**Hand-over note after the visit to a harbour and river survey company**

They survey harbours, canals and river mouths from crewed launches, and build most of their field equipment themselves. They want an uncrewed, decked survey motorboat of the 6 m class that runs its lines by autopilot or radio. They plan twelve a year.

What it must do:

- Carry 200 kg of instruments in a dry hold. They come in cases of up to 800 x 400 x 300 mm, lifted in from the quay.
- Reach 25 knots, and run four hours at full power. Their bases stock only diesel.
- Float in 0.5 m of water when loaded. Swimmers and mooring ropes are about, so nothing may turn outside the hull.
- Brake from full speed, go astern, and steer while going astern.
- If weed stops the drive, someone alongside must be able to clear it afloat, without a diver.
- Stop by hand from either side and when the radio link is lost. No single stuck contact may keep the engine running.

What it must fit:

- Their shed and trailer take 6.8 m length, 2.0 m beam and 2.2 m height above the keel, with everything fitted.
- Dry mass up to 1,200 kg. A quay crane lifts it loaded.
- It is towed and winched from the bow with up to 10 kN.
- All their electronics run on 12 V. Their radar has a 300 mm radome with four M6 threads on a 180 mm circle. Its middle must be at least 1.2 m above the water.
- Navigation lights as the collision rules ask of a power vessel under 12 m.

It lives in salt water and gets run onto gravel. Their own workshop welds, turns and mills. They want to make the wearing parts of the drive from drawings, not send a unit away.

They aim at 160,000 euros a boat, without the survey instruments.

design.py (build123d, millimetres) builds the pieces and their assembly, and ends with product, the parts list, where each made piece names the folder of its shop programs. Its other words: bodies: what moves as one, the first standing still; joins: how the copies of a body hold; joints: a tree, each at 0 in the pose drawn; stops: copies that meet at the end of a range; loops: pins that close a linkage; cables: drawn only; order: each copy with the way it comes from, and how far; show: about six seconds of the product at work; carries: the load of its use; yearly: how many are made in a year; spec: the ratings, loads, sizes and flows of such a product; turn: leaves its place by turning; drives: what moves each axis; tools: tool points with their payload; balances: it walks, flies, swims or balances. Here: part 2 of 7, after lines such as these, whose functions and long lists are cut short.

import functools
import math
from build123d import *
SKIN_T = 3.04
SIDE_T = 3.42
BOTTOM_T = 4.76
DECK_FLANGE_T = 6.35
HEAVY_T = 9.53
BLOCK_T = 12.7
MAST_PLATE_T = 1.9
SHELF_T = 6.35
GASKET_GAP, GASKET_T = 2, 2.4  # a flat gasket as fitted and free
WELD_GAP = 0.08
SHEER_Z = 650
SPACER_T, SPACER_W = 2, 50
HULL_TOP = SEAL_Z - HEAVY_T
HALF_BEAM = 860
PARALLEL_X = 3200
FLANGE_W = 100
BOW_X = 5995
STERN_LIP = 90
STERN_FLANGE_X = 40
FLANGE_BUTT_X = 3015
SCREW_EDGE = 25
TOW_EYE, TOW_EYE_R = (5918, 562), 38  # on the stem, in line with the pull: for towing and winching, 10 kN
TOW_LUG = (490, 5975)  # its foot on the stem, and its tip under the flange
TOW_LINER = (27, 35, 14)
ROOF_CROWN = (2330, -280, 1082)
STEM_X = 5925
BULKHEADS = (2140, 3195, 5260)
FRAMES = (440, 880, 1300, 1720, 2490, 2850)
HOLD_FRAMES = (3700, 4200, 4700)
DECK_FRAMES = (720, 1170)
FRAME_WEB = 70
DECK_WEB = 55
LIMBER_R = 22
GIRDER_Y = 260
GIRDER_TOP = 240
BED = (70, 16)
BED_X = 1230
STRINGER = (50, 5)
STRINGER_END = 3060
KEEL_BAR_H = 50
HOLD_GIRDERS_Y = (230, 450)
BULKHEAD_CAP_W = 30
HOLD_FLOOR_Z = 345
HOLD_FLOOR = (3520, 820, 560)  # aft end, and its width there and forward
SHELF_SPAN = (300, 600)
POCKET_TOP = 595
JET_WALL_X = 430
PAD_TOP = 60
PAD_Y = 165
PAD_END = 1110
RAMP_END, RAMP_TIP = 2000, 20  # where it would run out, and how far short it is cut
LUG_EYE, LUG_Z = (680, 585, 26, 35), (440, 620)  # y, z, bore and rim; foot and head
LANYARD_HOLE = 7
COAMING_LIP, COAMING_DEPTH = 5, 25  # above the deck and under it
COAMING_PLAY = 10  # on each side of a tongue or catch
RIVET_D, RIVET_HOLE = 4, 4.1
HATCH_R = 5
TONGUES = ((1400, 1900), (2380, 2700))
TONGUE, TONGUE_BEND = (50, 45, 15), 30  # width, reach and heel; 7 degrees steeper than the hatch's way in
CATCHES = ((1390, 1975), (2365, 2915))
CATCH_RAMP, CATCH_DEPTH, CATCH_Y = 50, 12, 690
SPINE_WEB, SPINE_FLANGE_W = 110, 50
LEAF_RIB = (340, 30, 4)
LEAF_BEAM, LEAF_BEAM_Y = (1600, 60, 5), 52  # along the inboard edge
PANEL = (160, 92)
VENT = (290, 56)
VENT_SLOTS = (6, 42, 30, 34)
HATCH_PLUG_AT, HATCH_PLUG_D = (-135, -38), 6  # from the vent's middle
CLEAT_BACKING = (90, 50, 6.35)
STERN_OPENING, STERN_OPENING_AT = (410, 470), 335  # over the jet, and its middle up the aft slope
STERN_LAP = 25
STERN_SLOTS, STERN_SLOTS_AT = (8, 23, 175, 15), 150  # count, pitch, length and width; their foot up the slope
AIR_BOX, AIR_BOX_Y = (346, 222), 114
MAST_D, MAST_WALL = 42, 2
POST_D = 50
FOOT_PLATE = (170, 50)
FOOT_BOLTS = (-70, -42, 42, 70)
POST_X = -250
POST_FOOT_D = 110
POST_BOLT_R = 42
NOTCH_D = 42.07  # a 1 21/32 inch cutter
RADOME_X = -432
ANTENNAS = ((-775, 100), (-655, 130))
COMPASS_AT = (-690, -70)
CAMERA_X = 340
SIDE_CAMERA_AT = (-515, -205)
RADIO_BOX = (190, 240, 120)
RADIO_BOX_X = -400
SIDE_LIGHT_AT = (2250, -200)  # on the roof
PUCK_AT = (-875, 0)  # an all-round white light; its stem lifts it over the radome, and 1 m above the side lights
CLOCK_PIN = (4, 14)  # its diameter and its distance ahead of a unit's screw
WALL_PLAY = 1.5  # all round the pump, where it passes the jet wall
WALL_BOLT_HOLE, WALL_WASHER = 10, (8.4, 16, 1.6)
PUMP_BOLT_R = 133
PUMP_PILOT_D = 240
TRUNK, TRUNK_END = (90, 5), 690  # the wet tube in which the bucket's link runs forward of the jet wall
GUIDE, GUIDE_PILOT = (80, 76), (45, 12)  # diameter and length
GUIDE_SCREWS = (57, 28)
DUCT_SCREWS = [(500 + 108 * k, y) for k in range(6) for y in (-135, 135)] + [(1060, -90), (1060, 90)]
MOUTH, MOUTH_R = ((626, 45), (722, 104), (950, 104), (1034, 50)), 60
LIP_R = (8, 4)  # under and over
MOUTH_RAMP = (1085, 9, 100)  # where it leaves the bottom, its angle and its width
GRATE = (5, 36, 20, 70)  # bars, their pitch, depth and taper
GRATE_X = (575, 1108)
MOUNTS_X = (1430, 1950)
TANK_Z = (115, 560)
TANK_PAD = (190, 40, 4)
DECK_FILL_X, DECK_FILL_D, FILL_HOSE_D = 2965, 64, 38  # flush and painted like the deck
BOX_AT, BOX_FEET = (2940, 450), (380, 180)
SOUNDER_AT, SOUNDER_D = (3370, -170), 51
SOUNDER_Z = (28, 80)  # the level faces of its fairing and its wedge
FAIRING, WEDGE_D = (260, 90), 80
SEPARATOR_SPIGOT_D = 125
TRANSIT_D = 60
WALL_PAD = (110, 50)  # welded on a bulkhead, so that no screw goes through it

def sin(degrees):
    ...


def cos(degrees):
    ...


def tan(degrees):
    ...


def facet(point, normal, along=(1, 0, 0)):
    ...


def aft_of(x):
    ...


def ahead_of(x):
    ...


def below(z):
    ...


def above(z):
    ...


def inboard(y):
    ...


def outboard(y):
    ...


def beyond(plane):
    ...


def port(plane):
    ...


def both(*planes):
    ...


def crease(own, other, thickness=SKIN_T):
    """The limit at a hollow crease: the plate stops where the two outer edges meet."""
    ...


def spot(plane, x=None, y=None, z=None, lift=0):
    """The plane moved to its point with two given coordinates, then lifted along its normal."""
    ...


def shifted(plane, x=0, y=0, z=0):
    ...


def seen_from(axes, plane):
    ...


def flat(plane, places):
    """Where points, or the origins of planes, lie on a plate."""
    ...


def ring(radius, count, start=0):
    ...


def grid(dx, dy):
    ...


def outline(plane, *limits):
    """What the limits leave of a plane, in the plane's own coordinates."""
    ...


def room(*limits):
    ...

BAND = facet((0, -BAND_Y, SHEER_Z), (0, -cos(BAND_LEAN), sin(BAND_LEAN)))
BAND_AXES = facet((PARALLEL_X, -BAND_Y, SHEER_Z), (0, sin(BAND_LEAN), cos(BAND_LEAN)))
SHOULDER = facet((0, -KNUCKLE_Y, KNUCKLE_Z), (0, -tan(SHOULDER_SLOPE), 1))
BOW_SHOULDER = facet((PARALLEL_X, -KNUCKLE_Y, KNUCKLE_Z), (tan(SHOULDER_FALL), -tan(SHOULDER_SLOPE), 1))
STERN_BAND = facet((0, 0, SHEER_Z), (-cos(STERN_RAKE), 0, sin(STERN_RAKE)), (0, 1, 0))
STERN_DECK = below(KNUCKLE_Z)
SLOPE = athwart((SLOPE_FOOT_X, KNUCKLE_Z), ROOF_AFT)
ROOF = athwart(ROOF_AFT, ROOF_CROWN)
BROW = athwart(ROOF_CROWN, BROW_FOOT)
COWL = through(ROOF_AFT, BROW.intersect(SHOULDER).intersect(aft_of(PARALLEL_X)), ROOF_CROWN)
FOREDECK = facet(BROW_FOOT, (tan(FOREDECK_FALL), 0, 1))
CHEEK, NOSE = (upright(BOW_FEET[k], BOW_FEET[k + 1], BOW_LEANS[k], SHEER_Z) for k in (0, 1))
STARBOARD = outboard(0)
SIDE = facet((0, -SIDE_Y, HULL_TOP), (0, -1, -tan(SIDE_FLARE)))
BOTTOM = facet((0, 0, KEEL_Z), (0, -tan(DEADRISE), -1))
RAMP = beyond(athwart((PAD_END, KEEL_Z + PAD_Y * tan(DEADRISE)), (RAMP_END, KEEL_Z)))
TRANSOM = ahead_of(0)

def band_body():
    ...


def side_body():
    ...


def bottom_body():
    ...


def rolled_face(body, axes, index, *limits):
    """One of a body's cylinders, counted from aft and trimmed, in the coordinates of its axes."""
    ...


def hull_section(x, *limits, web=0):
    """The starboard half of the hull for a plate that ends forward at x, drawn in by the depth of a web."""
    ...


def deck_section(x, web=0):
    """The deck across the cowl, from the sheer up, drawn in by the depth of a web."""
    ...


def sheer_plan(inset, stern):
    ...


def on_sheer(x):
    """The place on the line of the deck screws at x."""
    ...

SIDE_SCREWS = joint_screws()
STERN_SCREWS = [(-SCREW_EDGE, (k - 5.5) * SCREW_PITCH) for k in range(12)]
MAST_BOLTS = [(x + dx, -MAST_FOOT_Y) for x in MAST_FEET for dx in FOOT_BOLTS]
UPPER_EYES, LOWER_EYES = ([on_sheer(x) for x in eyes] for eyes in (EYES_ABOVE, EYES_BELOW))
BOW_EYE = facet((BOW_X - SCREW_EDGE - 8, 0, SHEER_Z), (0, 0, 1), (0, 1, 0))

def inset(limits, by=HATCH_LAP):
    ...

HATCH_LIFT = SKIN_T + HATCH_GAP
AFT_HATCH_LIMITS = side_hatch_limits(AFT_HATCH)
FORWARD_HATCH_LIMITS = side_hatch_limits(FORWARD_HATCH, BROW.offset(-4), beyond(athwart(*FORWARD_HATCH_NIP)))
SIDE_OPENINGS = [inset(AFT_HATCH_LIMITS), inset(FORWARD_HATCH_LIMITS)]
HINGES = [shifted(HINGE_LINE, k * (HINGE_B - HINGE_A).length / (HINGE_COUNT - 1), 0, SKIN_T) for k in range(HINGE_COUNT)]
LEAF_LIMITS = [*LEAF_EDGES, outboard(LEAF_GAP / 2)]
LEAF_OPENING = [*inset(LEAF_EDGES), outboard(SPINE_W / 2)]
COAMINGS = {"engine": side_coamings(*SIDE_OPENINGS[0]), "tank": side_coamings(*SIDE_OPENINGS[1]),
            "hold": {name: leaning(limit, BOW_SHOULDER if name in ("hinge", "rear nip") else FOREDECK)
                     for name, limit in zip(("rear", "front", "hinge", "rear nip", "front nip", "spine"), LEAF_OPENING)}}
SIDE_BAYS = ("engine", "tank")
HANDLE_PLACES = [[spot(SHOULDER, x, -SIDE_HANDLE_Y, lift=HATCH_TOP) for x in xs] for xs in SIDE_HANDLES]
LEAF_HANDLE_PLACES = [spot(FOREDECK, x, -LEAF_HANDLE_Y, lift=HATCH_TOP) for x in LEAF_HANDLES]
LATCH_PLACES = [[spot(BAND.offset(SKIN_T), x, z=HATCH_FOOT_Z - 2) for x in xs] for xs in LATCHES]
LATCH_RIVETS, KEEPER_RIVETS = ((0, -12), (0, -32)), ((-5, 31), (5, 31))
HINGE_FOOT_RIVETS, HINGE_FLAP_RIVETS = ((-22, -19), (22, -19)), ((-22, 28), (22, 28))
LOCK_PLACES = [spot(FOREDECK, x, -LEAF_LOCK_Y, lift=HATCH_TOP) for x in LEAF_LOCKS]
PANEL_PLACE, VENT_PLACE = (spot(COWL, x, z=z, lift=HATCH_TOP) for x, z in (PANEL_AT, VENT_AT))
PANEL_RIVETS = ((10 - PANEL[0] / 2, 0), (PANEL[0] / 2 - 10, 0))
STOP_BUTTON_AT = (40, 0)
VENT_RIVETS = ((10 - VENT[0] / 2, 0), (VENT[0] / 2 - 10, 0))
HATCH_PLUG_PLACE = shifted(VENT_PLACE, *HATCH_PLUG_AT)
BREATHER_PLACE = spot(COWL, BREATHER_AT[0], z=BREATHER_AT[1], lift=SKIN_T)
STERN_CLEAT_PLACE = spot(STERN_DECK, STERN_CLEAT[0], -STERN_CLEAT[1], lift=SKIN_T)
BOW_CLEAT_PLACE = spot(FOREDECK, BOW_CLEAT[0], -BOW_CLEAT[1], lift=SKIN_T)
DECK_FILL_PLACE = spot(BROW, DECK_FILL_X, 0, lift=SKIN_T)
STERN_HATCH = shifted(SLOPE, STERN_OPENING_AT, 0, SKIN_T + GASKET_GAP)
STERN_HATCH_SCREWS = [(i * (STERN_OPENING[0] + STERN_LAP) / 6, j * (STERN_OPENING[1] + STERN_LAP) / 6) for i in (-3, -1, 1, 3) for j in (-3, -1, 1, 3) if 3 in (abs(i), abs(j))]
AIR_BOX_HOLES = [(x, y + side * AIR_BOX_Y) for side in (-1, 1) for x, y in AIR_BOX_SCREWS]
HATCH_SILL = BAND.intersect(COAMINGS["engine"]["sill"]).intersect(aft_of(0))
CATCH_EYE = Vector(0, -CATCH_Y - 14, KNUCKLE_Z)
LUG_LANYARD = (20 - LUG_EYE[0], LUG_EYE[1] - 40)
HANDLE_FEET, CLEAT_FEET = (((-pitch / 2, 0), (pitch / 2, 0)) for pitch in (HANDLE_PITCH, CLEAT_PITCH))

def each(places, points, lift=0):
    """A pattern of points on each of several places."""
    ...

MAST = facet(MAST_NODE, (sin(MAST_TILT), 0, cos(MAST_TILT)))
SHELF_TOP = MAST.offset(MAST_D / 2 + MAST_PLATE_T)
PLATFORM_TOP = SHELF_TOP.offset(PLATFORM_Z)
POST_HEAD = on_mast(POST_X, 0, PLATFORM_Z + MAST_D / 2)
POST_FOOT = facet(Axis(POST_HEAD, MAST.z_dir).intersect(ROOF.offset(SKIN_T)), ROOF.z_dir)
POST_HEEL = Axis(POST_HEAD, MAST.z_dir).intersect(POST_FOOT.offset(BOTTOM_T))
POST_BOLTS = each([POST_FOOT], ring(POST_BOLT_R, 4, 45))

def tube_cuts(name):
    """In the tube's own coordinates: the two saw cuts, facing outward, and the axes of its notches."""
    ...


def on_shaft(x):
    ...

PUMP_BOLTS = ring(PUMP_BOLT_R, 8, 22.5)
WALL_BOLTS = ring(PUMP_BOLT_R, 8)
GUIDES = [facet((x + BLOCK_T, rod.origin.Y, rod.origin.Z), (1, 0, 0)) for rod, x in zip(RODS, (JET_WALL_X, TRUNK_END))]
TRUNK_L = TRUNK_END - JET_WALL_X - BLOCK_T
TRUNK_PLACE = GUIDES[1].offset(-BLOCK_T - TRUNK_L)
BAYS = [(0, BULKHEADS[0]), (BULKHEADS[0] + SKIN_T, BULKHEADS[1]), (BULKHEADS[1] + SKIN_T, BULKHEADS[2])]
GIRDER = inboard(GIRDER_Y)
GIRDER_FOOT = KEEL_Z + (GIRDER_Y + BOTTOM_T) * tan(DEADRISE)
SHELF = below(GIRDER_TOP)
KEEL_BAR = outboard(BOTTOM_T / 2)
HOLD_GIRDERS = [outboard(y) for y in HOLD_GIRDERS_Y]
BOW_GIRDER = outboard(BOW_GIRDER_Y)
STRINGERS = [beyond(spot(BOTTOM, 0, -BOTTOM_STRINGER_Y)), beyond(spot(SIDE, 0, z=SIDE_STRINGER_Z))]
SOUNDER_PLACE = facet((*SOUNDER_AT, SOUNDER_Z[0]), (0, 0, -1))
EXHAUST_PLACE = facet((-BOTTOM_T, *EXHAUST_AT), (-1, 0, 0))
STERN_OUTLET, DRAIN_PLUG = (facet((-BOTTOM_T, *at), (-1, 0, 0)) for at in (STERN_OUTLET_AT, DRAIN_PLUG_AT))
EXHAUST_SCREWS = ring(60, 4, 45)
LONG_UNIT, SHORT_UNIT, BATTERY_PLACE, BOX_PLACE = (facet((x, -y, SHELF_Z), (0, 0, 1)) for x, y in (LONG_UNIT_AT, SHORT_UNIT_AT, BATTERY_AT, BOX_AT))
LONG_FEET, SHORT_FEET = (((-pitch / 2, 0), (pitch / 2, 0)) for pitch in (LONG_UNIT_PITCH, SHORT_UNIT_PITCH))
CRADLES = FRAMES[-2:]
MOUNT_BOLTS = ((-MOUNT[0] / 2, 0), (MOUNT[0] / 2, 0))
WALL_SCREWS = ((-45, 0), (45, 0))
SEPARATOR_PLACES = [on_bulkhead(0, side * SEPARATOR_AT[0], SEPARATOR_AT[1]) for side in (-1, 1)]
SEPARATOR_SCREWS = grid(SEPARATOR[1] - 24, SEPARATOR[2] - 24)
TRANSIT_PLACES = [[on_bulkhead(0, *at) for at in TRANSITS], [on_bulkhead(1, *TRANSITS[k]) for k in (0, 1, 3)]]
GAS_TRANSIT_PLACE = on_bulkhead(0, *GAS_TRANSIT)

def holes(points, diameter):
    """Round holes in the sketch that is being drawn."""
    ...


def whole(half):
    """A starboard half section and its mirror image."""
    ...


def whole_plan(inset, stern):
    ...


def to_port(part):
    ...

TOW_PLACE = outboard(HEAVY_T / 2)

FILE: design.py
def on_stem(z):
    """The outer corner of the stem plates, as seen from the side."""
    shell = side_body().faces().filter_by(GeomType.CYLINDER).sort_by(Axis.X)[-1]
    point, normal = max(shell.find_intersection_points(Axis((0, 0, z), (1, 0, 0))), key=lambda found: found[0].X)
    return point + normal * (SIDE_T + WELD_GAP)


def make_tow_lug():
    """Welded on edge to both stem plates and under the flange."""
    foot, middle, top, head, tip, eye = flat(TOW_PLACE, [*map(on_stem, (TOW_LUG[0], TOW_EYE[1], HULL_TOP)), (STEM_X, 0, HULL_TOP), (TOW_LUG[1], 0, HULL_TOP), (TOW_EYE[0], 0, TOW_EYE[1])])
    with BuildSketch() as rim:
        with Locations(eye):
            Circle(TOW_EYE_R)
    with BuildPart() as plate:
        with BuildSketch():
            make_hull([*rim.edges(), Edge.make_line(foot, head), Edge.make_line(head, tip)])
            with BuildLine():
                ThreePointArc(foot, middle, top)
                Polyline(top, (top[0], top[1] - 20), (foot[0] - 20, top[1] - 20), (foot[0] - 20, foot[1]), foot)
            make_face(mode=Mode.SUBTRACT)
            holes([eye], TOW_LINER[1] + 0.3)
        extrude(amount=HEAVY_T)
    return plate.part


def make_tow_liner():
    """Keeps the shackle from wearing the lug; the epoxy that holds it parts the two metals."""
    return make_ring(*TOW_LINER)


def make_transom():
    with BuildPart() as plate:
        with BuildSketch():
            add(outline(TRANSOM, below(HULL_TOP), *both(SIDE.offset(SIDE_T / 2), BOTTOM.offset(BOTTOM_T / 2))))
            add(outline(TRANSOM, below(POCKET_TOP), *both(GIRDER)), mode=Mode.SUBTRACT)
            holes(flat(TRANSOM, [EXHAUST_PLACE]), 92)
            holes(flat(TRANSOM, [STERN_OUTLET, *both(DRAIN_PLUG)]), 27)
            holes(flat(TRANSOM, each([EXHAUST_PLACE], EXHAUST_SCREWS)), 6.6)
        extrude(amount=BOTTOM_T)
    return plate.part


def make_jet_wall():
    """Eight screws draw it onto the duct's gasket. The pump and its bolts pass it without touching, so that it can't pull them out of line."""
    wall = on_shaft(JET_WALL_X)
    with BuildPart() as plate:
        with BuildSketch():
            add(outline(wall, below(POCKET_TOP), *both(GIRDER, BOTTOM)))
            add(outline(wall, below(PAD_TOP), *both(inboard(PAD_Y + WELD_GAP))), mode=Mode.SUBTRACT)
            holes([(0, 0)], PUMP_PILOT_D + 2 * WALL_PLAY)
            with PolarLocations(PUMP_BOLT_R - 10, len(PUMP_BOLTS), 22.5):
                SlotCenterToCenter(20, 10 + 2 * WALL_PLAY, mode=Mode.SUBTRACT)
            holes(WALL_BOLTS, WALL_BOLT_HOLE)
            holes(flat(wall, GUIDES[:1]), GUIDE_HOLE)
            holes(flat(wall, each(GUIDES[:1], grid(*GUIDE_SCREWS))), 8)
            holes(flat(wall, [TRUNK_PLACE]), TRUNK_BORE)
        extrude(amount=BLOCK_T)
    return plate.part


GUIDE_HOLE, TRUNK_BORE = GUIDE_PILOT[0] + 0.3, TRUNK[0] - 2 * TRUNK[1]


def make_link_trunk():
    """Makes room for a long link between the bucket's lever and its push rod."""
    return make_ring(TRUNK_BORE, TRUNK[0], TRUNK_L)


def make_trunk_end():
    return ring_plate(TRUNK[0] + 10, GUIDE_HOLE, grid(*GUIDE_SCREWS), 8, BLOCK_T)


def make_pocket_roof():
    with BuildPart() as plate:
        with BuildSketch():
            Rectangle(JET_WALL_X + BLOCK_T, 2 * GIRDER_Y + BOTTOM_T, align=(Align.MIN, Align.CENTER))
        extrude(amount=BOTTOM_T)
    return plate.part


def pad_mouth():
    with BuildSketch() as mouth:
        Polygon(*((x, -y) for x, y in MOUTH), *reversed(MOUTH), align=None)
        fillet(mouth.vertices(), MOUTH_R)
    return mouth.sketch


def pad_blank():
    with BuildPart() as plate:
        with BuildSketch():
            with Locations((JET_WALL_X, 0)):
                Rectangle(PAD_END - JET_WALL_X, 2 * PAD_Y, align=(Align.MIN, Align.CENTER))
            add(pad_mouth(), mode=Mode.SUBTRACT)
            holes(DUCT_SCREWS, 8)
        extrude(amount=BLOCK_T)
    return plate.part


PAD_RAMP = facet((MOUTH_RAMP[0], 0, 0), (-sin(MOUTH_RAMP[1]), 0, -cos(MOUTH_RAMP[1])))


def make_intake_pad():
    """The flat in the keel under the duct. Its mouth has a round lip, and a ramp leads the water up into it."""
    with BuildPart() as plate:
        add(pad_blank())
        for end, radius in zip((0, -1), LIP_R):
            face = plate.faces().filter_by(Plane.XY).sort_by(Axis.Z)[end]
            fillet(max(face.inner_wires(), key=lambda wire: wire.length).edges(), radius)
        with BuildSketch(PAD_RAMP):
            Rectangle(2 * MOUTH_RAMP[2], MOUTH_RAMP[2])
        extrude(amount=2 * BLOCK_T, mode=Mode.SUBTRACT)
    return plate.part


def make_grate_bar():
    """On edge under the mouth; weed slides off its tapered ends."""
    (aft, fore), (_, _, depth, taper) = GRATE_X, GRATE
    with BuildPart() as plate:
        with BuildSketch():
            Polygon((aft, 0), (aft, -3), (aft + taper, -depth), (fore - taper, -depth), (fore, -3), (fore, 0), align=None)
        extrude(amount=BOTTOM_T)
    return plate.part


def make_keel_ramp():
    with BuildPart() as plate:
        with BuildSketch():
            add(outline(RAMP, ahead_of(PAD_END + WELD_GAP), aft_of(RAMP_END - RAMP_TIP), *both(BOTTOM)))
        extrude(amount=BOTTOM_T)
    return plate.part


# Hull framing
def make_engine_girder():
    """Its tall aft end is the wall of the jet's pocket."""
    wall = JET_WALL_X + BLOCK_T + 20
    with BuildPart() as plate:
        with BuildSketch():
            Polygon((0, GIRDER_FOOT), (BULKHEADS[0], GIRDER_FOOT), (BULKHEADS[0], GIRDER_TOP), (FRAMES[1] - 60, GIRDER_TOP), (wall, POCKET_TOP), (0, POCKET_TOP), align=None)
            holes([(x + 70, GIRDER_FOOT) for x in FRAMES[:4]], 2 * LIMBER_R)
        extrude(amount=BOTTOM_T)
    return plate.part


def make_tank_girder():
    start, end = BAYS[1]
    with BuildPart() as plate:
        with BuildSketch():
            with Locations((start, GIRDER_FOOT)):
                Rectangle(end - start - 2, GIRDER_TOP - GIRDER_FOOT, align=(Align.MIN, Align.MIN))
            holes([(x + 70, GIRDER_FOOT) for x in (start, *CRADLES)], 2 * LIMBER_R)
        extrude(amount=BOTTOM_T)
    return plate.part


def bed(start, end, tapped, diameter):
    with BuildPart() as bar:
        with BuildSketch():
            Rectangle(end - start, BED[0], align=(Align.MIN, Align.CENTER))
            holes([(x - start, 0) for x in tapped], diameter)
        extrude(amount=BED[1])
    return bar.part


def make_engine_bed():
    return bed(BED_X, BULKHEADS[0], [x + dx for x in MOUNTS_X for dx, _ in MOUNT_BOLTS], 10)


def make_tank_bed():
    return bed(*BAYS[1], CRADLES, 8)


def make_half_frame():
    frame = aft_of(0)
    with BuildPart() as plate:
        with BuildSketch():
            add(outline(frame, SIDE, BOTTOM, below(HULL_TOP), outboard(GIRDER_Y + BOTTOM_T)))
            add(outline(frame, SIDE.offset(-FRAME_WEB), above(GIRDER_TOP)), mode=Mode.SUBTRACT)
            holes(flat(frame, [BOTTOM.intersect(SIDE).position, (0, -GIRDER_Y - BOTTOM_T, GIRDER_FOOT)]), 2 * LIMBER_R)
            for bar in STRINGERS:
                gap = STRINGER[1] / 2 + WELD_GAP
                add(outline(frame, bar.offset(STRINGER[0] + WELD_GAP), beyond(bar.offset(-5)), *(facet(bar.origin + bar.y_dir * s * gap, bar.y_dir * s) for s in (-1, 1))), mode=Mode.SUBTRACT)
        extrude(amount=SKIN_T)
    return plate.part


def make_lifting_lug():
    """Lapped on a frame under a side hatch, for a 1 t shackle; the hatch's lanyard is made fast to it."""
    (y, z, bore, rim), (foot, head) = LUG_EYE, LUG_Z
    with BuildPart() as plate:
        with BuildSketch() as lug:
            add(outline(aft_of(0), SIDE.offset(-WELD_GAP), above(foot), below(head), outboard(y - rim), facet((0, rim - y, z - 50), (0, 2, -1))))
            fillet(lug.vertices().group_by(Axis.X)[-1], rim - 5)
            holes([(-y, z)], bore)
            holes([LUG_LANYARD], LANYARD_HOLE)
        extrude(amount=DECK_FLANGE_T)
    return plate.part


def stringer(length):
    with BuildPart() as bar:
        with BuildSketch(Plane.YZ):
            Rectangle(STRINGER[1], STRINGER[0], align=(Align.CENTER, Align.MIN))
        extrude(amount=length)
    return bar.part


def make_long_stringer():
    return stringer(BULKHEADS[0])


def make_short_stringer():
    return stringer(STRINGER_END - BAYS[1][0])


def bottom_z(x, y):
    return hull_section(x, outboard(y), below(HULL_TOP)).bounding_box().min.Y


def keel_bar(start, end, plane=KEEL_BAR, limbers=()):
    """A plate on edge along the bottom; bilge water passes it at each limber."""
    with BuildPart() as plate:
        with BuildSketch():
            shell = Pos(0, 0, WELD_GAP) * bottom_body()
            add(outline(plane, ahead_of(start), aft_of(end), below(HULL_TOP), shell))
            add(outline(plane, below(2 * HULL_TOP), Pos(0, 0, KEEL_BAR_H) * shell), mode=Mode.SUBTRACT)
            holes(flat(plane, [(x, 0, bottom_z(x, -plane.origin.Y)) for x in limbers]), LIMBER_R)
        extrude(amount=BOTTOM_T)
    return plate.part


def make_tank_keel_bar():
    return keel_bar(*BAYS[1], limbers=[BAYS[1][0] + 50])


def make_hold_keel_bar():
    return keel_bar(*BAYS[2], limbers=[BAYS[2][0] + 50])


def make_inner_hold_girder():
    return keel_bar(*BAYS[2], HOLD_GIRDERS[0], [x + 70 for x in (BAYS[2][0], *HOLD_FRAMES)])


def make_outer_hold_girder():
    return keel_bar(BAYS[2][0], HOLD_FRAMES[2], HOLD_GIRDERS[1], [x + 70 for x in (BAYS[2][0], *HOLD_FRAMES[:2])])


def make_bow_girder():
    """Halves the wide bottom panel between the last hold frame and the bow bulkhead."""
    return keel_bar(HOLD_FRAMES[2] + SKIN_T, BAYS[2][1], BOW_GIRDER, [HOLD_FRAMES[2] + 70])


def keel_slot(section):
    """The notch for the keel bar, and a limber hole on each side of it."""
    keel = section.bounding_box().min.Y
    with Locations((0, keel)):
        Rectangle(BOTTOM_T + 2 * WELD_GAP, 2 * (KEEL_BAR_H + 2), mode=Mode.SUBTRACT)
        Circle(LIMBER_R, mode=Mode.SUBTRACT)


def hold_frame(x, girders=HOLD_GIRDERS_Y):
    section = whole(hull_section(x + SKIN_T, below(HULL_TOP)))
    with BuildPart() as plate:
        with BuildSketch():
            add(section)
            add(whole(hull_section(x + SKIN_T, above(HOLD_FLOOR_Z), below(2 * HULL_TOP), web=FRAME_WEB)), mode=Mode.SUBTRACT)
            keel_slot(section)
            with Locations(*((side * (y - BOTTOM_T / 2), bottom_z(x + SKIN_T, y)) for y in girders for side in (-1, 1))):
                Rectangle(BOTTOM_T + 2 * WELD_GAP, 2 * (KEEL_BAR_H + 1), mode=Mode.SUBTRACT)
            holes([(y, HOLD_FLOOR_Z - 70) for y in (-120, 120)], 70)
        extrude(amount=SKIN_T)
    return plate.part


def make_aft_hold_frame():
    return hold_frame(HOLD_FRAMES[0])


def make_mid_hold_frame():
    return hold_frame(HOLD_FRAMES[1])


def make_fore_hold_frame():
    return hold_frame(HOLD_FRAMES[2], HOLD_GIRDERS_Y[:1])


def bulkhead(index, transits=()):
    wall = aft_of(BULKHEADS[index])
    with BuildPart() as plate:
        with BuildSketch():
            add(whole(hull_section(BULKHEADS[index] + SKIN_T, below(HULL_TOP))))
            holes(flat(wall, transits), TRANSIT_D)
        extrude(amount=SKIN_T)
    return plate.part


def make_engine_bulkhead():
    return bulkhead(0, TRANSIT_PLACES[0])


def make_hold_bulkhead():
    return bulkhead(1, TRANSIT_PLACES[1])


def make_bow_bulkhead():
    return bulkhead(2)


def make_wall_pad():
    with BuildPart() as plate:
        with BuildSketch():
            RectangleRounded(*WALL_PAD, 6)
            holes(WALL_SCREWS, 6)
        extrude(amount=HEAVY_T)
    return plate.part


def between_flanges(index, width, thickness, gap=0):
    """A strip across the boat, centred on a bulkhead."""
    middle = BULKHEADS[index] + SKIN_T / 2
    with BuildPart() as strip:
        with BuildSketch():
            add(Pos(-middle, 0) * whole_plan(FLANGE_W + gap, 0))
            Rectangle(width, 2 * HALF_BEAM, mode=Mode.INTERSECT)
        extrude(amount=thickness)
    return strip.part


def make_bulkhead_cap():
    """One on the hull's bulkhead and one under the deck's squeeze the seal between them."""
    return between_flanges(0, BULKHEAD_CAP_W, BOTTOM_T, 0.5)


def make_bow_bulkhead_cap():
    return between_flanges(2, BULKHEAD_CAP_W, BOTTOM_T, 0.5)


def shelf(start, end, tapped):
    with BuildPart() as plate:
        with BuildSketch():
            add(outline(SHELF, ahead_of(start), aft_of(end), outboard(SHELF_SPAN[0]), inboard(SHELF_SPAN[1])))
            holes(flat(SHELF, tapped), 6)
        extrude(amount=SHELF_T)
    return plate.part


def make_engine_shelf():
    return shelf(FRAMES[0] - 10, FRAMES[2] + 15, each([LONG_UNIT], LONG_FEET) + each([SHORT_UNIT], SHORT_FEET))


def make_tank_shelf():
    return shelf(*BAYS[1], each([BOX_PLACE], grid(*BOX_FEET)))


def make_hold_floor():
    """Instruments are strapped down through its slots."""
    start, aft, fore = HOLD_FLOOR
    length = HOLD_FRAMES[-1] + 30 - start
    with BuildPart() as plate:
        with BuildSketch() as plan:
            Polygon((0, -aft / 2), (length, -fore / 2), (length, fore / 2), (0, aft / 2), align=None)
            fillet(plan.vertices(), 30)
            with Locations((length / 2, 0)):
                with GridLocations(250, 240, 5, 3):
                    SlotOverall(60, 20, mode=Mode.SUBTRACT)
        extrude(amount=BOTTOM_T)
    return plate.part


TANK_BOTTOM = facet((0, 0, TANK_Z[0]), BOTTOM.z_dir)


def make_tank_cradle():
    frame, seat = aft_of(0), beyond(TANK_BOTTOM.offset(SKIN_T + TANK_PAD[2]))
    section = whole(outline(frame, STARBOARD, BOTTOM, GIRDER, seat))
    with BuildPart() as plate:
        with BuildSketch():
            add(section)
            keel_slot(section)
        extrude(amount=HEAVY_T)
    return plate.part


def sounder_block(plan, *limits):
    """Between the bottom plate and a level face, round the sounder's upright stem."""
    with BuildPart() as wedge:
        with BuildSketch():
            add(plan)
            holes([(0, 0)], SOUNDER_D + 1)
        extrude(amount=SOUNDER_Z[0] - SOUNDER_Z[1])
        for limit in limits:
            split(bisect_by=seen_from(SOUNDER_PLACE, limit), keep=Keep.BOTTOM)
    return wedge.part


def make_sounder_fairing():
    """Under the hull: it takes up the deadrise, so that the beam points straight down."""
    return sounder_block(Ellipse(FAIRING[0] / 2, FAIRING[1] / 2), beyond(BOTTOM.offset(BOTTOM_T)))


def make_sounder_wedge():
    """Inside the hull: a level seat for the nut."""
    return sounder_block(Circle(WEDGE_D / 2), BOTTOM)


# The deck joint: hull flange, spacer and deck flange share their outer edge and their holes
def flange(start, end, thickness, screw, eye, width=FLANGE_W):
    with BuildPart() as plate:
        with BuildSketch():
            add(sheer_plan(0, start))
            add(sheer_plan(width, -STERN_LIP), mode=Mode.SUBTRACT)
            with Locations((start, 0)):
                Rectangle(end - start, 4 * HALF_BEAM, align=(Align.MIN, Align.CENTER), mode=Mode.INTERSECT)
            holes(SIDE_SCREWS, screw)
            holes(MAST_BOLTS, 11)
            holes(flat(Plane.XY, UPPER_EYES + LOWER_EYES), eye)
            holes(flat(Plane.XY, each([BOW_EYE], CLEAT_FEET)), 9)
        extrude(amount=thickness)
    return plate.part


def stern_flange(thickness, screw, notch=0):
    with BuildPart() as plate:
        with BuildSketch() as plan:
            with Locations((-STERN_LIP, 0)):
                Rectangle(STERN_LIP + STERN_FLANGE_X, 2 * HALF_BEAM, align=(Align.MIN, Align.CENTER))
            fillet(plan.vertices().group_by(Axis.X)[0], 30)
            holes(STERN_SCREWS, screw)
            if notch:
                Rectangle(2 * STERN_FLANGE_X, notch, align=(Align.MIN, Align.CENTER), mode=Mode.SUBTRACT)
        extrude(amount=thickness)
    return plate.part


def make_hull_flange():
    return flange(STERN_FLANGE_X, FLANGE_BUTT_X, HEAVY_T, 6, 8)


def make_hull_bow_flange():
    return flange(FLANGE_BUTT_X, BOW_X + 1, HEAVY_T, 6, 8)


def make_hull_stern_flange():
    return stern_flange(HEAVY_T, 6)


def make_deck_spacer():
    return flange(STERN_FLANGE_X, FLANGE_BUTT_X, SPACER_T, 7, 9, SPACER_W)


def make_deck_bow_spacer():
    return flange(FLANGE_BUTT_X, BOW_X + 1, SPACER_T, 7, 9, SPACER_W)


def make_deck_stern_spacer():
    return stern_flange(SPACER_T, 7, 2 * (HALF_BEAM - SPACER_W))


def make_deck_flange():
    return flange(STERN_FLANGE_X, FLANGE_BUTT_X, DECK_FLANGE_T, 7, 9)


def make_deck_bow_flange():
    return flange(FLANGE_BUTT_X, BOW_X + 1, DECK_FLANGE_T, 7, 9)


def make_deck_stern_flange():
    return stern_flange(DECK_FLANGE_T, 7)


# Deck plating
def make_band_aft():
    with BuildPart() as plate:
        with BuildSketch():
            add(outline(BAND, above(SHEER_Z), SHOULDER, STERN_BAND, aft_of(BULKHEADS[0])))
            add(outline(BAND, *SIDE_OPENINGS[0]), mode=Mode.SUBTRACT)
            holes(flat(BAND, each(LATCH_PLACES[0], LATCH_RIVETS)), RIVET_HOLE)
        extrude(amount=SKIN_T)
    return plate.part


def make_band_mid():
    with BuildPart() as plate:
        with BuildSketch():
            add(outline(BAND, above(SHEER_Z), SHOULDER, ahead_of(BULKHEADS[0]), aft_of(PARALLEL_X)))
            add(outline(BAND, *SIDE_OPENINGS[1]), mode=Mode.SUBTRACT)
            holes(flat(BAND, each(LATCH_PLACES[1], LATCH_RIVETS)), RIVET_HOLE)
        extrude(amount=SKIN_T)
    return plate.part


def make_band_fore():
    with BuildPart() as plate:
        thicken(rolled_face(band_body(), BAND_AXES, 0, above(SHEER_Z), BOW_SHOULDER, CHEEK), SKIN_T)
    return plate.part


def make_port_band_fore():
    return to_port(make_band_fore())


def make_cheek():
    with BuildPart() as plate:
        with BuildSketch():
            add(outline(CHEEK, above(SHEER_Z), FOREDECK, NOSE, band_body()))
        extrude(amount=SKIN_T)
    return plate.part

def make_nose_plate():
    with BuildPart() as plate:
        with BuildSketch():
            add(outline(NOSE, above(SHEER_Z), FOREDECK, CHEEK, STARBOARD))
        extrude(amount=SKIN_T)
    return plate.part


def make_stern_band():
    with BuildPart() as plate:
        with BuildSketch():
            add(outline(STERN_BAND, above(SHEER_Z), STERN_DECK, *both(BAND)))
        extrude(amount=SKIN_T)
    return plate.part


def make_stern_deck():
    with BuildPart() as plate:
        with BuildSketch():
            add(outline(STERN_DECK, STERN_BAND, crease(STERN_DECK, SLOPE), *both(BAND)))
            holes(flat(STERN_DECK, each(both(STERN_CLEAT_PLACE), CLEAT_FEET)), 9)
        extrude(amount=SKIN_T)
    return plate.part


def make_aft_slope():
    with BuildPart() as plate:
        with BuildSketch():
            for side in (SHOULDER, COWL):
                add(outline(SLOPE, crease(SLOPE, STERN_DECK), ROOF, *both(side)))
            with Locations((STERN_OPENING_AT, 0)):
                RectangleRounded(*STERN_OPENING, 10, mode=Mode.SUBTRACT)
            holes(flat(SLOPE, each([STERN_HATCH], STERN_HATCH_SCREWS)), 9)
        extrude(amount=SKIN_T)
    return plate.part


def stern_frame(thickness, screw):
    with BuildPart() as plate:
        with BuildSketch():
            RectangleRounded(*(side + 2 * STERN_LAP for side in STERN_OPENING), 15)
            RectangleRounded(*STERN_OPENING, 10, mode=Mode.SUBTRACT)
            holes(STERN_HATCH_SCREWS, screw)
        extrude(amount=thickness)
    return plate.part


def make_stern_hatch_rim():
    return stern_frame(DECK_FLANGE_T, 8)


def make_stern_hatch_gasket():
    return stern_frame(GASKET_T, 9)


def make_stern_hatch():
    """Over the weed port and the actuators. The engine bay draws air through its port slots, and the blower sends hot air out to starboard."""
    count, pitch, length, width = STERN_SLOTS
    with BuildPart() as plate:
        with BuildSketch():
            RectangleRounded(*(side + 2 * STERN_LAP for side in STERN_OPENING), 15)
            with Locations(*((STERN_SLOTS_AT - STERN_OPENING_AT + length / 2, side * AIR_BOX_Y) for side in (-1, 1))):
                with GridLocations(1, pitch, 1, count):
                    RectangleRounded(length, width, 3, mode=Mode.SUBTRACT)
            holes(STERN_HATCH_SCREWS, 9)
            holes(AIR_BOX_HOLES, 4.5)
        extrude(amount=SKIN_T)
    return plate.part


def make_roof():
    with BuildPart() as plate:
        with BuildSketch():
            add(outline(ROOF, SLOPE, BROW, *both(COWL)))
            holes(flat(ROOF, [POST_FOOT]), POST_D - 6)
            holes(flat(ROOF, POST_BOLTS), 7)
            clocked_holes(ROOF, SIDE_LIGHTS)
        extrude(amount=SKIN_T)
    return plate.part


def make_roof_doubler():
    with BuildPart() as plate:
        with BuildSketch():
            RectangleRounded(180, 480, 30)
            holes([(0, 0)], POST_D - 6)
            holes(ring(POST_BOLT_R, 4, 45), 6)
        extrude(amount=DECK_FLANGE_T)
    return plate.part


def make_cleat_backing():
    with BuildPart() as plate:
        with BuildSketch():
            RectangleRounded(*CLEAT_BACKING[:2], 10)
            holes(CLEAT_FEET, 9)
        extrude(amount=CLEAT_BACKING[2])
    return plate.part


def make_brow():
    with BuildPart() as plate:
        with BuildSketch():
            add(outline(BROW, ROOF, crease(BROW, FOREDECK), *both(COWL)))
            add(outline(BROW, ROOF, crease(BROW, FOREDECK), *both(SHOULDER, BOW_SHOULDER)))
            holes(flat(BROW, [DECK_FILL_PLACE]), DECK_FILL_D + 1)
        extrude(amount=SKIN_T)
    return plate.part


def make_foredeck():
    with BuildPart() as plate:
        with BuildSketch():
            add(outline(FOREDECK, crease(FOREDECK, BROW), *both(BOW_SHOULDER, CHEEK, NOSE)))
            for opening in (LEAF_OPENING, map(port, LEAF_OPENING)):
                add(outline(FOREDECK, *opening), mode=Mode.SUBTRACT)
            holes(flat(FOREDECK, each(both(BOW_CLEAT_PLACE), CLEAT_FEET)), 9)
        extrude(amount=SKIN_T)
    return plate.part


def make_shoulder_aft():
    with BuildPart() as plate:
        with BuildSketch():
            add(outline(SHOULDER, BAND, SLOPE, crease(SHOULDER, COWL), beyond(SIDE_OPENINGS[0][0])))
        extrude(amount=SKIN_T)
    return plate.part


def make_shoulder_post():
    with BuildPart() as plate:
        with BuildSketch():
            add(outline(SHOULDER, BAND, crease(SHOULDER, COWL), beyond(SIDE_OPENINGS[0][1]), beyond(SIDE_OPENINGS[1][0])))
        extrude(amount=SKIN_T)
    return plate.part


def make_shoulder_mid():
    with BuildPart() as plate:
        with BuildSketch():
            add(outline(SHOULDER, BAND, crease(SHOULDER, COWL), ahead_of(ROOF_CROWN[0]), aft_of(PARALLEL_X)))
            add(outline(SHOULDER, *SIDE_OPENINGS[1]), mode=Mode.SUBTRACT)
        extrude(amount=SKIN_T)
    return plate.part


def make_shoulder_fore():
    with BuildPart() as plate:
        with BuildSketch():
            for top in (BROW, FOREDECK):
                add(outline(BOW_SHOULDER, ahead_of(PARALLEL_X), top, CHEEK, band_body()))
            add(outline(BOW_SHOULDER, *LEAF_OPENING), mode=Mode.SUBTRACT)
            holes(flat(BOW_SHOULDER, each(HINGES, HINGE_FOOT_RIVETS)), RIVET_HOLE)
        extrude(amount=SKIN_T)
    return plate.part


def make_cowl_side():
    with BuildPart() as plate:
        with BuildSketch():
            add(outline(COWL, SLOPE, ROOF, BROW, crease(COWL, SHOULDER)))
            for opening in SIDE_OPENINGS:
                add(outline(COWL, *opening), mode=Mode.SUBTRACT)
            holes(flat(COWL, [BREATHER_PLACE]), 27)
        extrude(amount=SKIN_T)
    return plate.part


# Deck framing
def deck_frame(x):
    with BuildPart() as plate:
        with BuildSketch():
            add(deck_section(x))
            add(deck_section(x, DECK_WEB), mode=Mode.SUBTRACT)
        extrude(amount=SKIN_T)
    return plate.part


def make_slope_frame():
    return deck_frame(DECK_FRAMES[0])


def make_mast_frame():
    return deck_frame(DECK_FRAMES[1])


def make_engine_deck_bulkhead():
    wall = aft_of(BULKHEADS[0])
    with BuildPart() as plate:
        with BuildSketch():
            add(deck_section(BULKHEADS[0]))
            holes(flat(wall, SEPARATOR_PLACES), SEPARATOR_SPIGOT_D + 1)
            holes(flat(wall, each(SEPARATOR_PLACES, SEPARATOR_SCREWS)), 4.5)
            holes(flat(wall, [GAS_TRANSIT_PLACE]), TRANSIT_D)
        extrude(amount=SKIN_T)
    return plate.part


def make_hold_deck_bulkhead():
    with BuildPart() as plate:
        with BuildSketch():
            add(outline(aft_of(BULKHEADS[1] + SKIN_T), above(SHEER_Z), *inset([BROW, *both(BAND, SHOULDER)], WELD_GAP)))
        extrude(amount=SKIN_T)
    return plate.part


def make_bow_deck_bulkhead():
    with BuildPart() as plate:
        with BuildSketch():
            add(whole(outline(aft_of(BULKHEADS[2] + SKIN_T), STARBOARD, above(SHEER_Z), *inset([FOREDECK, CHEEK], WELD_GAP), Pos(0, WELD_GAP, 0) * band_body())))
        extrude(amount=SKIN_T)
    return plate.part


def make_spine_bar():
    with BuildPart() as plate:
        with BuildSketch():
            add(outline(KEEL_BAR, ahead_of(BAYS[2][0]), aft_of(BAYS[2][1]), FOREDECK, beyond(FOREDECK.offset(-SPINE_WEB))))
        extrude(amount=BOTTOM_T)
    return plate.part


SPINE_FOOT = FOREDECK.offset(-SPINE_WEB - DECK_FLANGE_T)


def make_spine_flange():
    with BuildPart() as plate:
        with BuildSketch():
            add(outline(SPINE_FOOT, ahead_of(BAYS[2][0] + WELD_GAP), aft_of(BAYS[2][1] - 0.6), *both(inboard(SPINE_FLANGE_W / 2))))
        extrude(amount=DECK_FLANGE_T)
    return plate.part


# Side hatches, folded along the knuckle and the foot of the cowl
HATCH_AXES = SHOULDER.offset(HATCH_LIFT)


def hatch_fold(wing, hollow):
    """For one wing of a hatch: the bend's axis and angle, and the limits at which the two flats begin."""
    depth = HATCH_R + SKIN_T if hollow else -HATCH_R
    centre = Plane.XY.offset(depth).intersect(wing.offset(depth)).position
    turn = Vector(0, 0, 1).cross(wing.z_dir).normalized()
    way = -1 if hollow else 1
    return Axis(centre, turn), wing.z_dir.get_angle(Vector(0, 0, 1)), facet(centre, turn.cross(Vector(0, 0, way))), facet(centre, turn.cross(wing.z_dir * -way))


def side_hatch(limits, drilled):
    limits = [seen_from(HATCH_AXES, limit) for limit in limits]
    wings = [seen_from(HATCH_AXES, plane.offset(HATCH_LIFT)) for plane in (BAND, COWL)]
    folds = [hatch_fold(wing, hollow) for wing, hollow in zip(wings, (False, True))]
    with BuildPart() as hatch:
        with BuildSketch():
            add(outline(Plane.XY, *limits, *(fold[2] for fold in folds)))
        base = extrude(amount=SKIN_T)
        for wing, (axis, angle, base_end, wing_start) in zip(wings, folds):
            edge = max(base.faces(), key=lambda face: face.normal_at().dot(base_end.z_dir))
            revolve(edge, axis, angle)
            roots = [Vector(p) for p in flat(wing, map(Vector, edge.rotate(axis, angle).vertices().group_by(Axis(wing.origin, wing.z_dir))[0]))]
            corners = [side @ 0 for side in outline(wing, *limits, wing_start).outer_wire().order_edges()]
            on_fold = lambda p: abs(wing_start.to_local_coords(wing.from_local_coords(p)).Z) < 1e-4
            with BuildSketch(wing):
                Polygon(*(min(roots, key=lambda root: (root - p).length) if on_fold(p) else p for p in corners), align=None)
            extrude(amount=SKIN_T, dir=wing.z_dir)
        for places, diameter in drilled:
            with Locations(*(seen_from(HATCH_AXES, place) for place in places)):
                Cylinder(diameter / 2, 4 * SKIN_T, mode=Mode.SUBTRACT)
    return hatch.part


def make_aft_hatch():
    return side_hatch(AFT_HATCH_LIMITS, [(each(HANDLE_PLACES[0], HANDLE_FEET), 6.6), (each(LATCH_PLACES[0], KEEPER_RIVETS, HATCH_LIFT), RIVET_HOLE),
                                         (each([PANEL_PLACE], PANEL_RIVETS), RIVET_HOLE), (each([PANEL_PLACE], [STOP_BUTTON_AT]), 36)])


def make_port_aft_hatch():
    return to_port(make_aft_hatch())


def make_forward_hatch():
    count, pitch, _, height = VENT_SLOTS
    with BuildPart() as hatch:
        add(side_hatch(FORWARD_HATCH_LIMITS, [(each(HANDLE_PLACES[1], HANDLE_FEET), 6.6), (each(LATCH_PLACES[1], KEEPER_RIVETS, HATCH_LIFT), RIVET_HOLE),
                                              (each([VENT_PLACE], VENT_RIVETS), RIVET_HOLE), ([HATCH_PLUG_PLACE], HATCH_PLUG_D)]))
        with BuildSketch(seen_from(HATCH_AXES, VENT_PLACE)):
            RectangleRounded(count * pitch - 8, height + 2, 6)
        extrude(amount=2 * SKIN_T, both=True, mode=Mode.SUBTRACT)
    return hatch.part


def make_port_forward_hatch():
    return to_port(make_forward_hatch())


def upper_rim(x, walls):
    """On the inner corner of an opening's upper coaming; x runs along it, and y up the cowl."""
    rim = COWL.intersect(walls.get("brow", walls["head"]))
    return facet(rim.intersect(aft_of(x)), COWL.z_dir, rim.direction * rim.direction.X)


def tongue_place(rim):
    """A tongue is a ramp that bears on the rim along its whole width, and draws the hatch's head down as it is pushed home."""
    blade = facet(rim.origin, rim.z_dir * cos(TONGUE_BEND) + rim.y_dir * sin(TONGUE_BEND), rim.x_dir)
    return shifted(blade, 0, -HATCH_LIFT / sin(TONGUE_BEND), -SKIN_T)


TONGUE_RIMS = [[upper_rim(x, COAMINGS[bay]) for x in xs] for xs, bay in zip(TONGUES, SIDE_BAYS)]
TONGUE_PLACES = [[tongue_place(rim) for rim in rims] for rims in TONGUE_RIMS]


def make_hatch_tongue():
    """Its heel is lapped onto the inside of the hatch."""
    width, reach, heel = TONGUE
    angle, mid = TONGUE_BEND, SKIN_T / 2
    knee = mid * tan(angle / 2)
    with BuildPart() as tongue:
        add(bent_strip([(knee - heel * cos(angle), mid - heel * sin(angle)), (knee, mid), (reach, mid)], HATCH_R, SKIN_T, width))
        fillet(tongue.edges().filter_by(Axis.Z).group_by(Axis.Y)[-1], 12)
    return tongue.part


def make_hatch_catch():
    """Drops behind the opening's sill. The latch draws it down its ramp, which pushes the hatch onto its tongues and its seal."""
    ramp = facet(HATCH_SILL, (0, -sin(CATCH_RAMP), -cos(CATCH_RAMP)))
    down = Vector(0, cos(CATCH_RAMP), -sin(CATCH_RAMP))
    with BuildPart() as plate:
        with BuildSketch() as catch:
            add(outline(aft_of(0), *inset([BAND, SHOULDER], WELD_GAP - HATCH_LIFT), ramp, facet(HATCH_SILL + down * CATCH_DEPTH, down), outboard(CATCH_Y)))
            fillet(catch.vertices().sort_by(Axis.Y)[-2], HATCH_R + 1)
            fillet(catch.vertices().sort_by(Axis.Y)[0], 3)
            holes([tuple(CATCH_EYE)[1:]], LANYARD_HOLE)
        extrude(amount=DECK_FLANGE_T)
    return plate.part


# Coamings
def side_skin(lift, limits):
    low, high = (room(STARBOARD, above(SHEER_Z), *limits, BAND.offset(lift), side.offset(lift)) for side in (SHOULDER, COWL))
    return low + high


def leaf_skin(lift, limits):
    return room(above(SHEER_Z), *limits, BOW_SHOULDER.offset(lift), FOREDECK.offset(lift))


SKINS = {"engine": side_skin, "tank": side_skin, "hold": leaf_skin}


@functools.cache
def coaming_room(bay):
    """What the coamings of an opening enclose."""
    return SKINS[bay](SKIN_T + COAMING_LIP, COAMINGS[bay].values()) - SKINS[bay](-COAMING_DEPTH, [])


def catch_gaps(kind):
    return [(facet(HATCH_SILL + (x + DECK_FLANGE_T / 2, 0, 0), BAND.z_dir), DECK_FLANGE_T) for x in CATCHES[kind]]


def tongue_gaps(kind):
    return [(rim, TONGUE[0]) for rim in TONGUE_RIMS[kind]]


def coaming(bay, name, gaps=()):
    """One wall of a coaming. Under the deck it is notched where a tongue or a catch bears on it."""
    wall = COAMINGS[bay][name]
    faces = [wall.to_local_coords(face) for face in coaming_room(bay).faces().filter_by(lambda face: face.is_coplanar(wall))]
    with BuildPart() as plate:
        with BuildSketch():
            add([face if face.normal_at().Z > 0 else -face for face in faces])
            for seat, width in gaps:
                add(outline(wall, seat, *(facet(seat.origin + way * (width / 2 + COAMING_PLAY), way) for way in (seat.x_dir, -seat.x_dir))), mode=Mode.SUBTRACT)
        extrude(amount=SKIN_T)
    return plate.part


def make_engine_rear_coaming():
    return coaming("engine", "rear")


def make_engine_front_coaming():
    return coaming("engine", "front")


def make_engine_sill_coaming():
    return coaming("engine", "sill", catch_gaps(0))


def make_engine_head_coaming():
    return coaming("engine", "head", tongue_gaps(0))


def make_tank_rear_coaming():
    return coaming("tank", "rear")


def make_tank_front_coaming():
    return coaming("tank", "front")


def make_tank_sill_coaming():
    return coaming("tank", "sill", catch_gaps(1))


def make_tank_head_coaming():
    return coaming("tank", "head")


def make_tank_brow_coaming():
    return coaming("tank", "brow", tongue_gaps(1))


def make_tank_shoulder_coaming():
    return coaming("tank", "shoulder")


def make_tank_nip_coaming():
    return coaming("tank", "nip")


def make_hold_rear_coaming():
    return coaming("hold", "rear")


def make_hold_front_coaming():
    return coaming("hold", "front")


def make_hold_hinge_coaming():
    return coaming("hold", "hinge")


def make_hold_rear_nip_coaming():
    return coaming("hold", "rear nip")


def make_hold_front_nip_coaming():
    return coaming("hold", "front nip")


def make_hold_spine_coaming():
    return coaming("hold", "spine")


def deck_knee(x):
    """Over a frame of the hold: it props the coaming under the leaves' hinges on the deck's flange."""
    section, wall = aft_of(x + SKIN_T), COAMINGS["hold"]["hinge"].offset(SKIN_T + 0.35)
    foot, head = Vector(x, on_sheer(x).origin.Y + FLANGE_W - SCREW_EDGE, SHEER_Z), wall.intersect(BOW_SHOULDER.offset(-COAMING_DEPTH)).intersect(section)
    edge = facet(foot, (0, head.Z - foot.Z, foot.Y - head.Y))
    with BuildPart() as plate:
        with BuildSketch():
            add(outline(section, above(SHEER_Z), BOW_SHOULDER.offset(-WELD_GAP), beyond(wall), edge, Pos(0, WELD_GAP, 0) * band_body()))
        extrude(amount=SKIN_T)
    return plate.part


def make_aft_deck_knee():
    return deck_knee(HOLD_FRAMES[0])


def make_mid_deck_knee():
    return deck_knee(HOLD_FRAMES[1])


def make_fore_deck_knee():
    return deck_knee(HOLD_FRAMES[2])


def make_stop_panel():
    with BuildPart() as plate:
        with BuildSketch():
            RectangleRounded(*PANEL, 4)
            holes(PANEL_RIVETS, RIVET_HOLE)
            holes([STOP_BUTTON_AT], 22.5)
        extrude(amount=SKIN_T)
    return plate.part


def make_vent_plate():
    count, pitch, width, height = VENT_SLOTS
    with BuildPart() as plate:
        with BuildSketch():
            RectangleRounded(*VENT, 10)
            with GridLocations(pitch, 1, count, 1):
                RectangleRounded(width, height, 6, mode=Mode.SUBTRACT)
            holes(VENT_RIVETS, RIVET_HOLE)
        extrude(amount=MAST_PLATE_T)
    return plate.part


# Foredeck leaves. Their crease is longer than the brake, so each is two plates
LEAF_TOP, LEAF_SKIRT = FOREDECK.offset(HATCH_LIFT), BOW_SHOULDER.offset(HATCH_LIFT)
LOCK_D = 22


def make_leaf_top():
    with BuildPart() as plate:
        with BuildSketch():
            add(outline(LEAF_TOP, LEAF_SKIRT, *LEAF_LIMITS))
            holes(flat(LEAF_TOP, each(LEAF_HANDLE_PLACES, HANDLE_FEET)), 6.6)
            holes(flat(LEAF_TOP, LOCK_PLACES), LOCK_D + 0.5)
        extrude(amount=SKIN_T)
    return plate.part


def make_leaf_skirt():
    with BuildPart() as plate:
        with BuildSketch():
            add(outline(LEAF_SKIRT, LEAF_TOP, *LEAF_LIMITS))
            holes(flat(LEAF_SKIRT, each(HINGES, HINGE_FLAP_RIVETS)), RIVET_HOLE)
        extrude(amount=SKIN_T)
    return plate.part


def flat_bar(length, height, thickness):
    with BuildPart() as bar:
        with BuildSketch(Plane.XZ):
            Rectangle(thickness, height, align=(Align.CENTER, Align.MAX))
        extrude(amount=length / 2, both=True)
    return bar.part


def make_leaf_rib():
    return flat_bar(*LEAF_RIB)


def make_leaf_beam():
    """Carries the locks' pull along the inboard edge."""
    return flat_bar(*LEAF_BEAM)


# Mast
def mast_tube(name):
    saws, notches = tube_cuts(name)
    with BuildPart() as tube:
        with BuildSketch(Plane.XY.offset(-2 * MAST_D)):
            Circle(MAST_D / 2)
            Circle(MAST_D / 2 - MAST_WALL, mode=Mode.SUBTRACT)
        extrude(amount=saws[1].origin.Z + 4 * MAST_D)
        for saw in saws:
            split(bisect_by=saw, keep=Keep.BOTTOM)
        for notch in notches:
            with Locations(notch):
                Cylinder(NOTCH_D / 2, 4 * MAST_D, mode=Mode.SUBTRACT)
    return tube.part


def make_rear_foot():
    return mast_tube("rear foot")


def make_front_foot():
    return mast_tube("front foot")


def make_rear_leg():
    return mast_tube("rear leg")


def make_port_rear_leg():
    return to_port(make_rear_leg())


def make_front_leg():
    return mast_tube("front leg")


def make_port_front_leg():
    return to_port(make_front_leg())


def make_brace():
    return mast_tube("brace")


def make_port_brace():
    return to_port(make_brace())


def make_rail():
    return mast_tube("rail")


def make_port_rail():
    return to_port(make_rail())


def make_nose_tube():
    return mast_tube("nose tube")


def make_shelf_tie():
    return mast_tube("shelf tie")


def make_front_strut():
    return mast_tube("front strut")


def make_port_front_strut():
    return to_port(make_front_strut())


def make_rear_strut():
    return mast_tube("rear strut")


def make_port_rear_strut():
    return to_port(make_rear_strut())


def make_top_rail():
    return mast_tube("top rail")


def make_port_top_rail():
    return to_port(make_top_rail())


def make_tail_tube():
    return mast_tube("tail tube")


def make_top_tie():
    return mast_tube("top tie")


POST_AXES = facet(POST_HEEL, MAST.z_dir)
POST_L = (POST_HEAD - POST_HEEL).length
POST_OUTLET = (30, 95)  # the cables' hole and its distance from the top
POST_MOUTH = facet((0, POST_D / 2, POST_L - POST_OUTLET[1]), (0, 1, 0))


def make_mast_post():
    with BuildPart() as tube:
        with BuildSketch(Plane.XY.offset(-POST_D)):
            Circle(POST_D / 2)
            Circle(POST_D / 2 - MAST_WALL, mode=Mode.SUBTRACT)
        extrude(amount=POST_L + POST_D)
        split(bisect_by=seen_from(POST_AXES, POST_FOOT.offset(BOTTOM_T)), keep=Keep.TOP)
        with BuildSketch(POST_MOUTH):
            Circle(POST_OUTLET[0] / 2)
        extrude(amount=-POST_D / 2, mode=Mode.SUBTRACT)
    return tube.part


def make_post_foot():
    with BuildPart() as plate:
        with BuildSketch():
            Circle(POST_FOOT_D / 2)
            holes([(0, 0)], POST_D - 6)
            holes(ring(POST_BOLT_R, 4, 45), 7)
        extrude(amount=BOTTOM_T)
    return plate.part


def make_foot_plate():
    with BuildPart() as plate:
        with BuildSketch():
            RectangleRounded(*FOOT_PLATE, 10)
            holes([(x, 0) for x in FOOT_BOLTS], 11)
            holes([(0, 0)], 6)
        extrude(amount=BOTTOM_T)
    return plate.part


CAMERA_PLACE = shifted(SHELF_TOP, CAMERA_X, 0, -MAST_PLATE_T)
SIDE_LIGHTS = both(spot(ROOF, *SIDE_LIGHT_AT, lift=SKIN_T))
RADIO_BOX_EARS = grid(RADIO_BOX[0] - 80, RADIO_BOX[1] + 90)
RADOME_BOLTS = ring(90, 4)
STUD, STUD_FLANGE = (8, 12), (14, 1)  # welded on for the antennas and the white light
SIDE_CAMERAS = both(beyond(shifted(PLATFORM_TOP, *SIDE_CAMERA_AT, -MAST_PLATE_T)))
ANTENNA_PLACES, [PUCK_PLACE], (COMPASS_PLACE, RADOME_PLACE) = (each([PLATFORM_TOP], at) for at in (ANTENNAS, [PUCK_AT], (COMPASS_AT, (RADOME_X, 0))))
LEAD_HOLE_D = 10
LEAD_HOLES = [(x + 45, y) for x, y in (*ANTENNAS, PUCK_AT, COMPASS_AT)]
SHELF_LEADS = [(POST_X, side * 100) for side in (-1, 1)]  # down to the side lights
RADIO_BOX_PLACE = shifted(PLATFORM_TOP, RADIO_BOX_X, 0, -MAST_PLATE_T)
AIMED_UNITS = [COMPASS_PLACE, *SIDE_CAMERAS]
CAMERA_PLUG_D = 12


def clocked_holes(plate, places):
    """For each unit that must point its own way: its screw and its pin."""
    holes(flat(plate, places), 8.4)
    holes(flat(plate, each(places, [(CLOCK_PIN[1], 0)])), CLOCK_PIN[0] + 0.2)
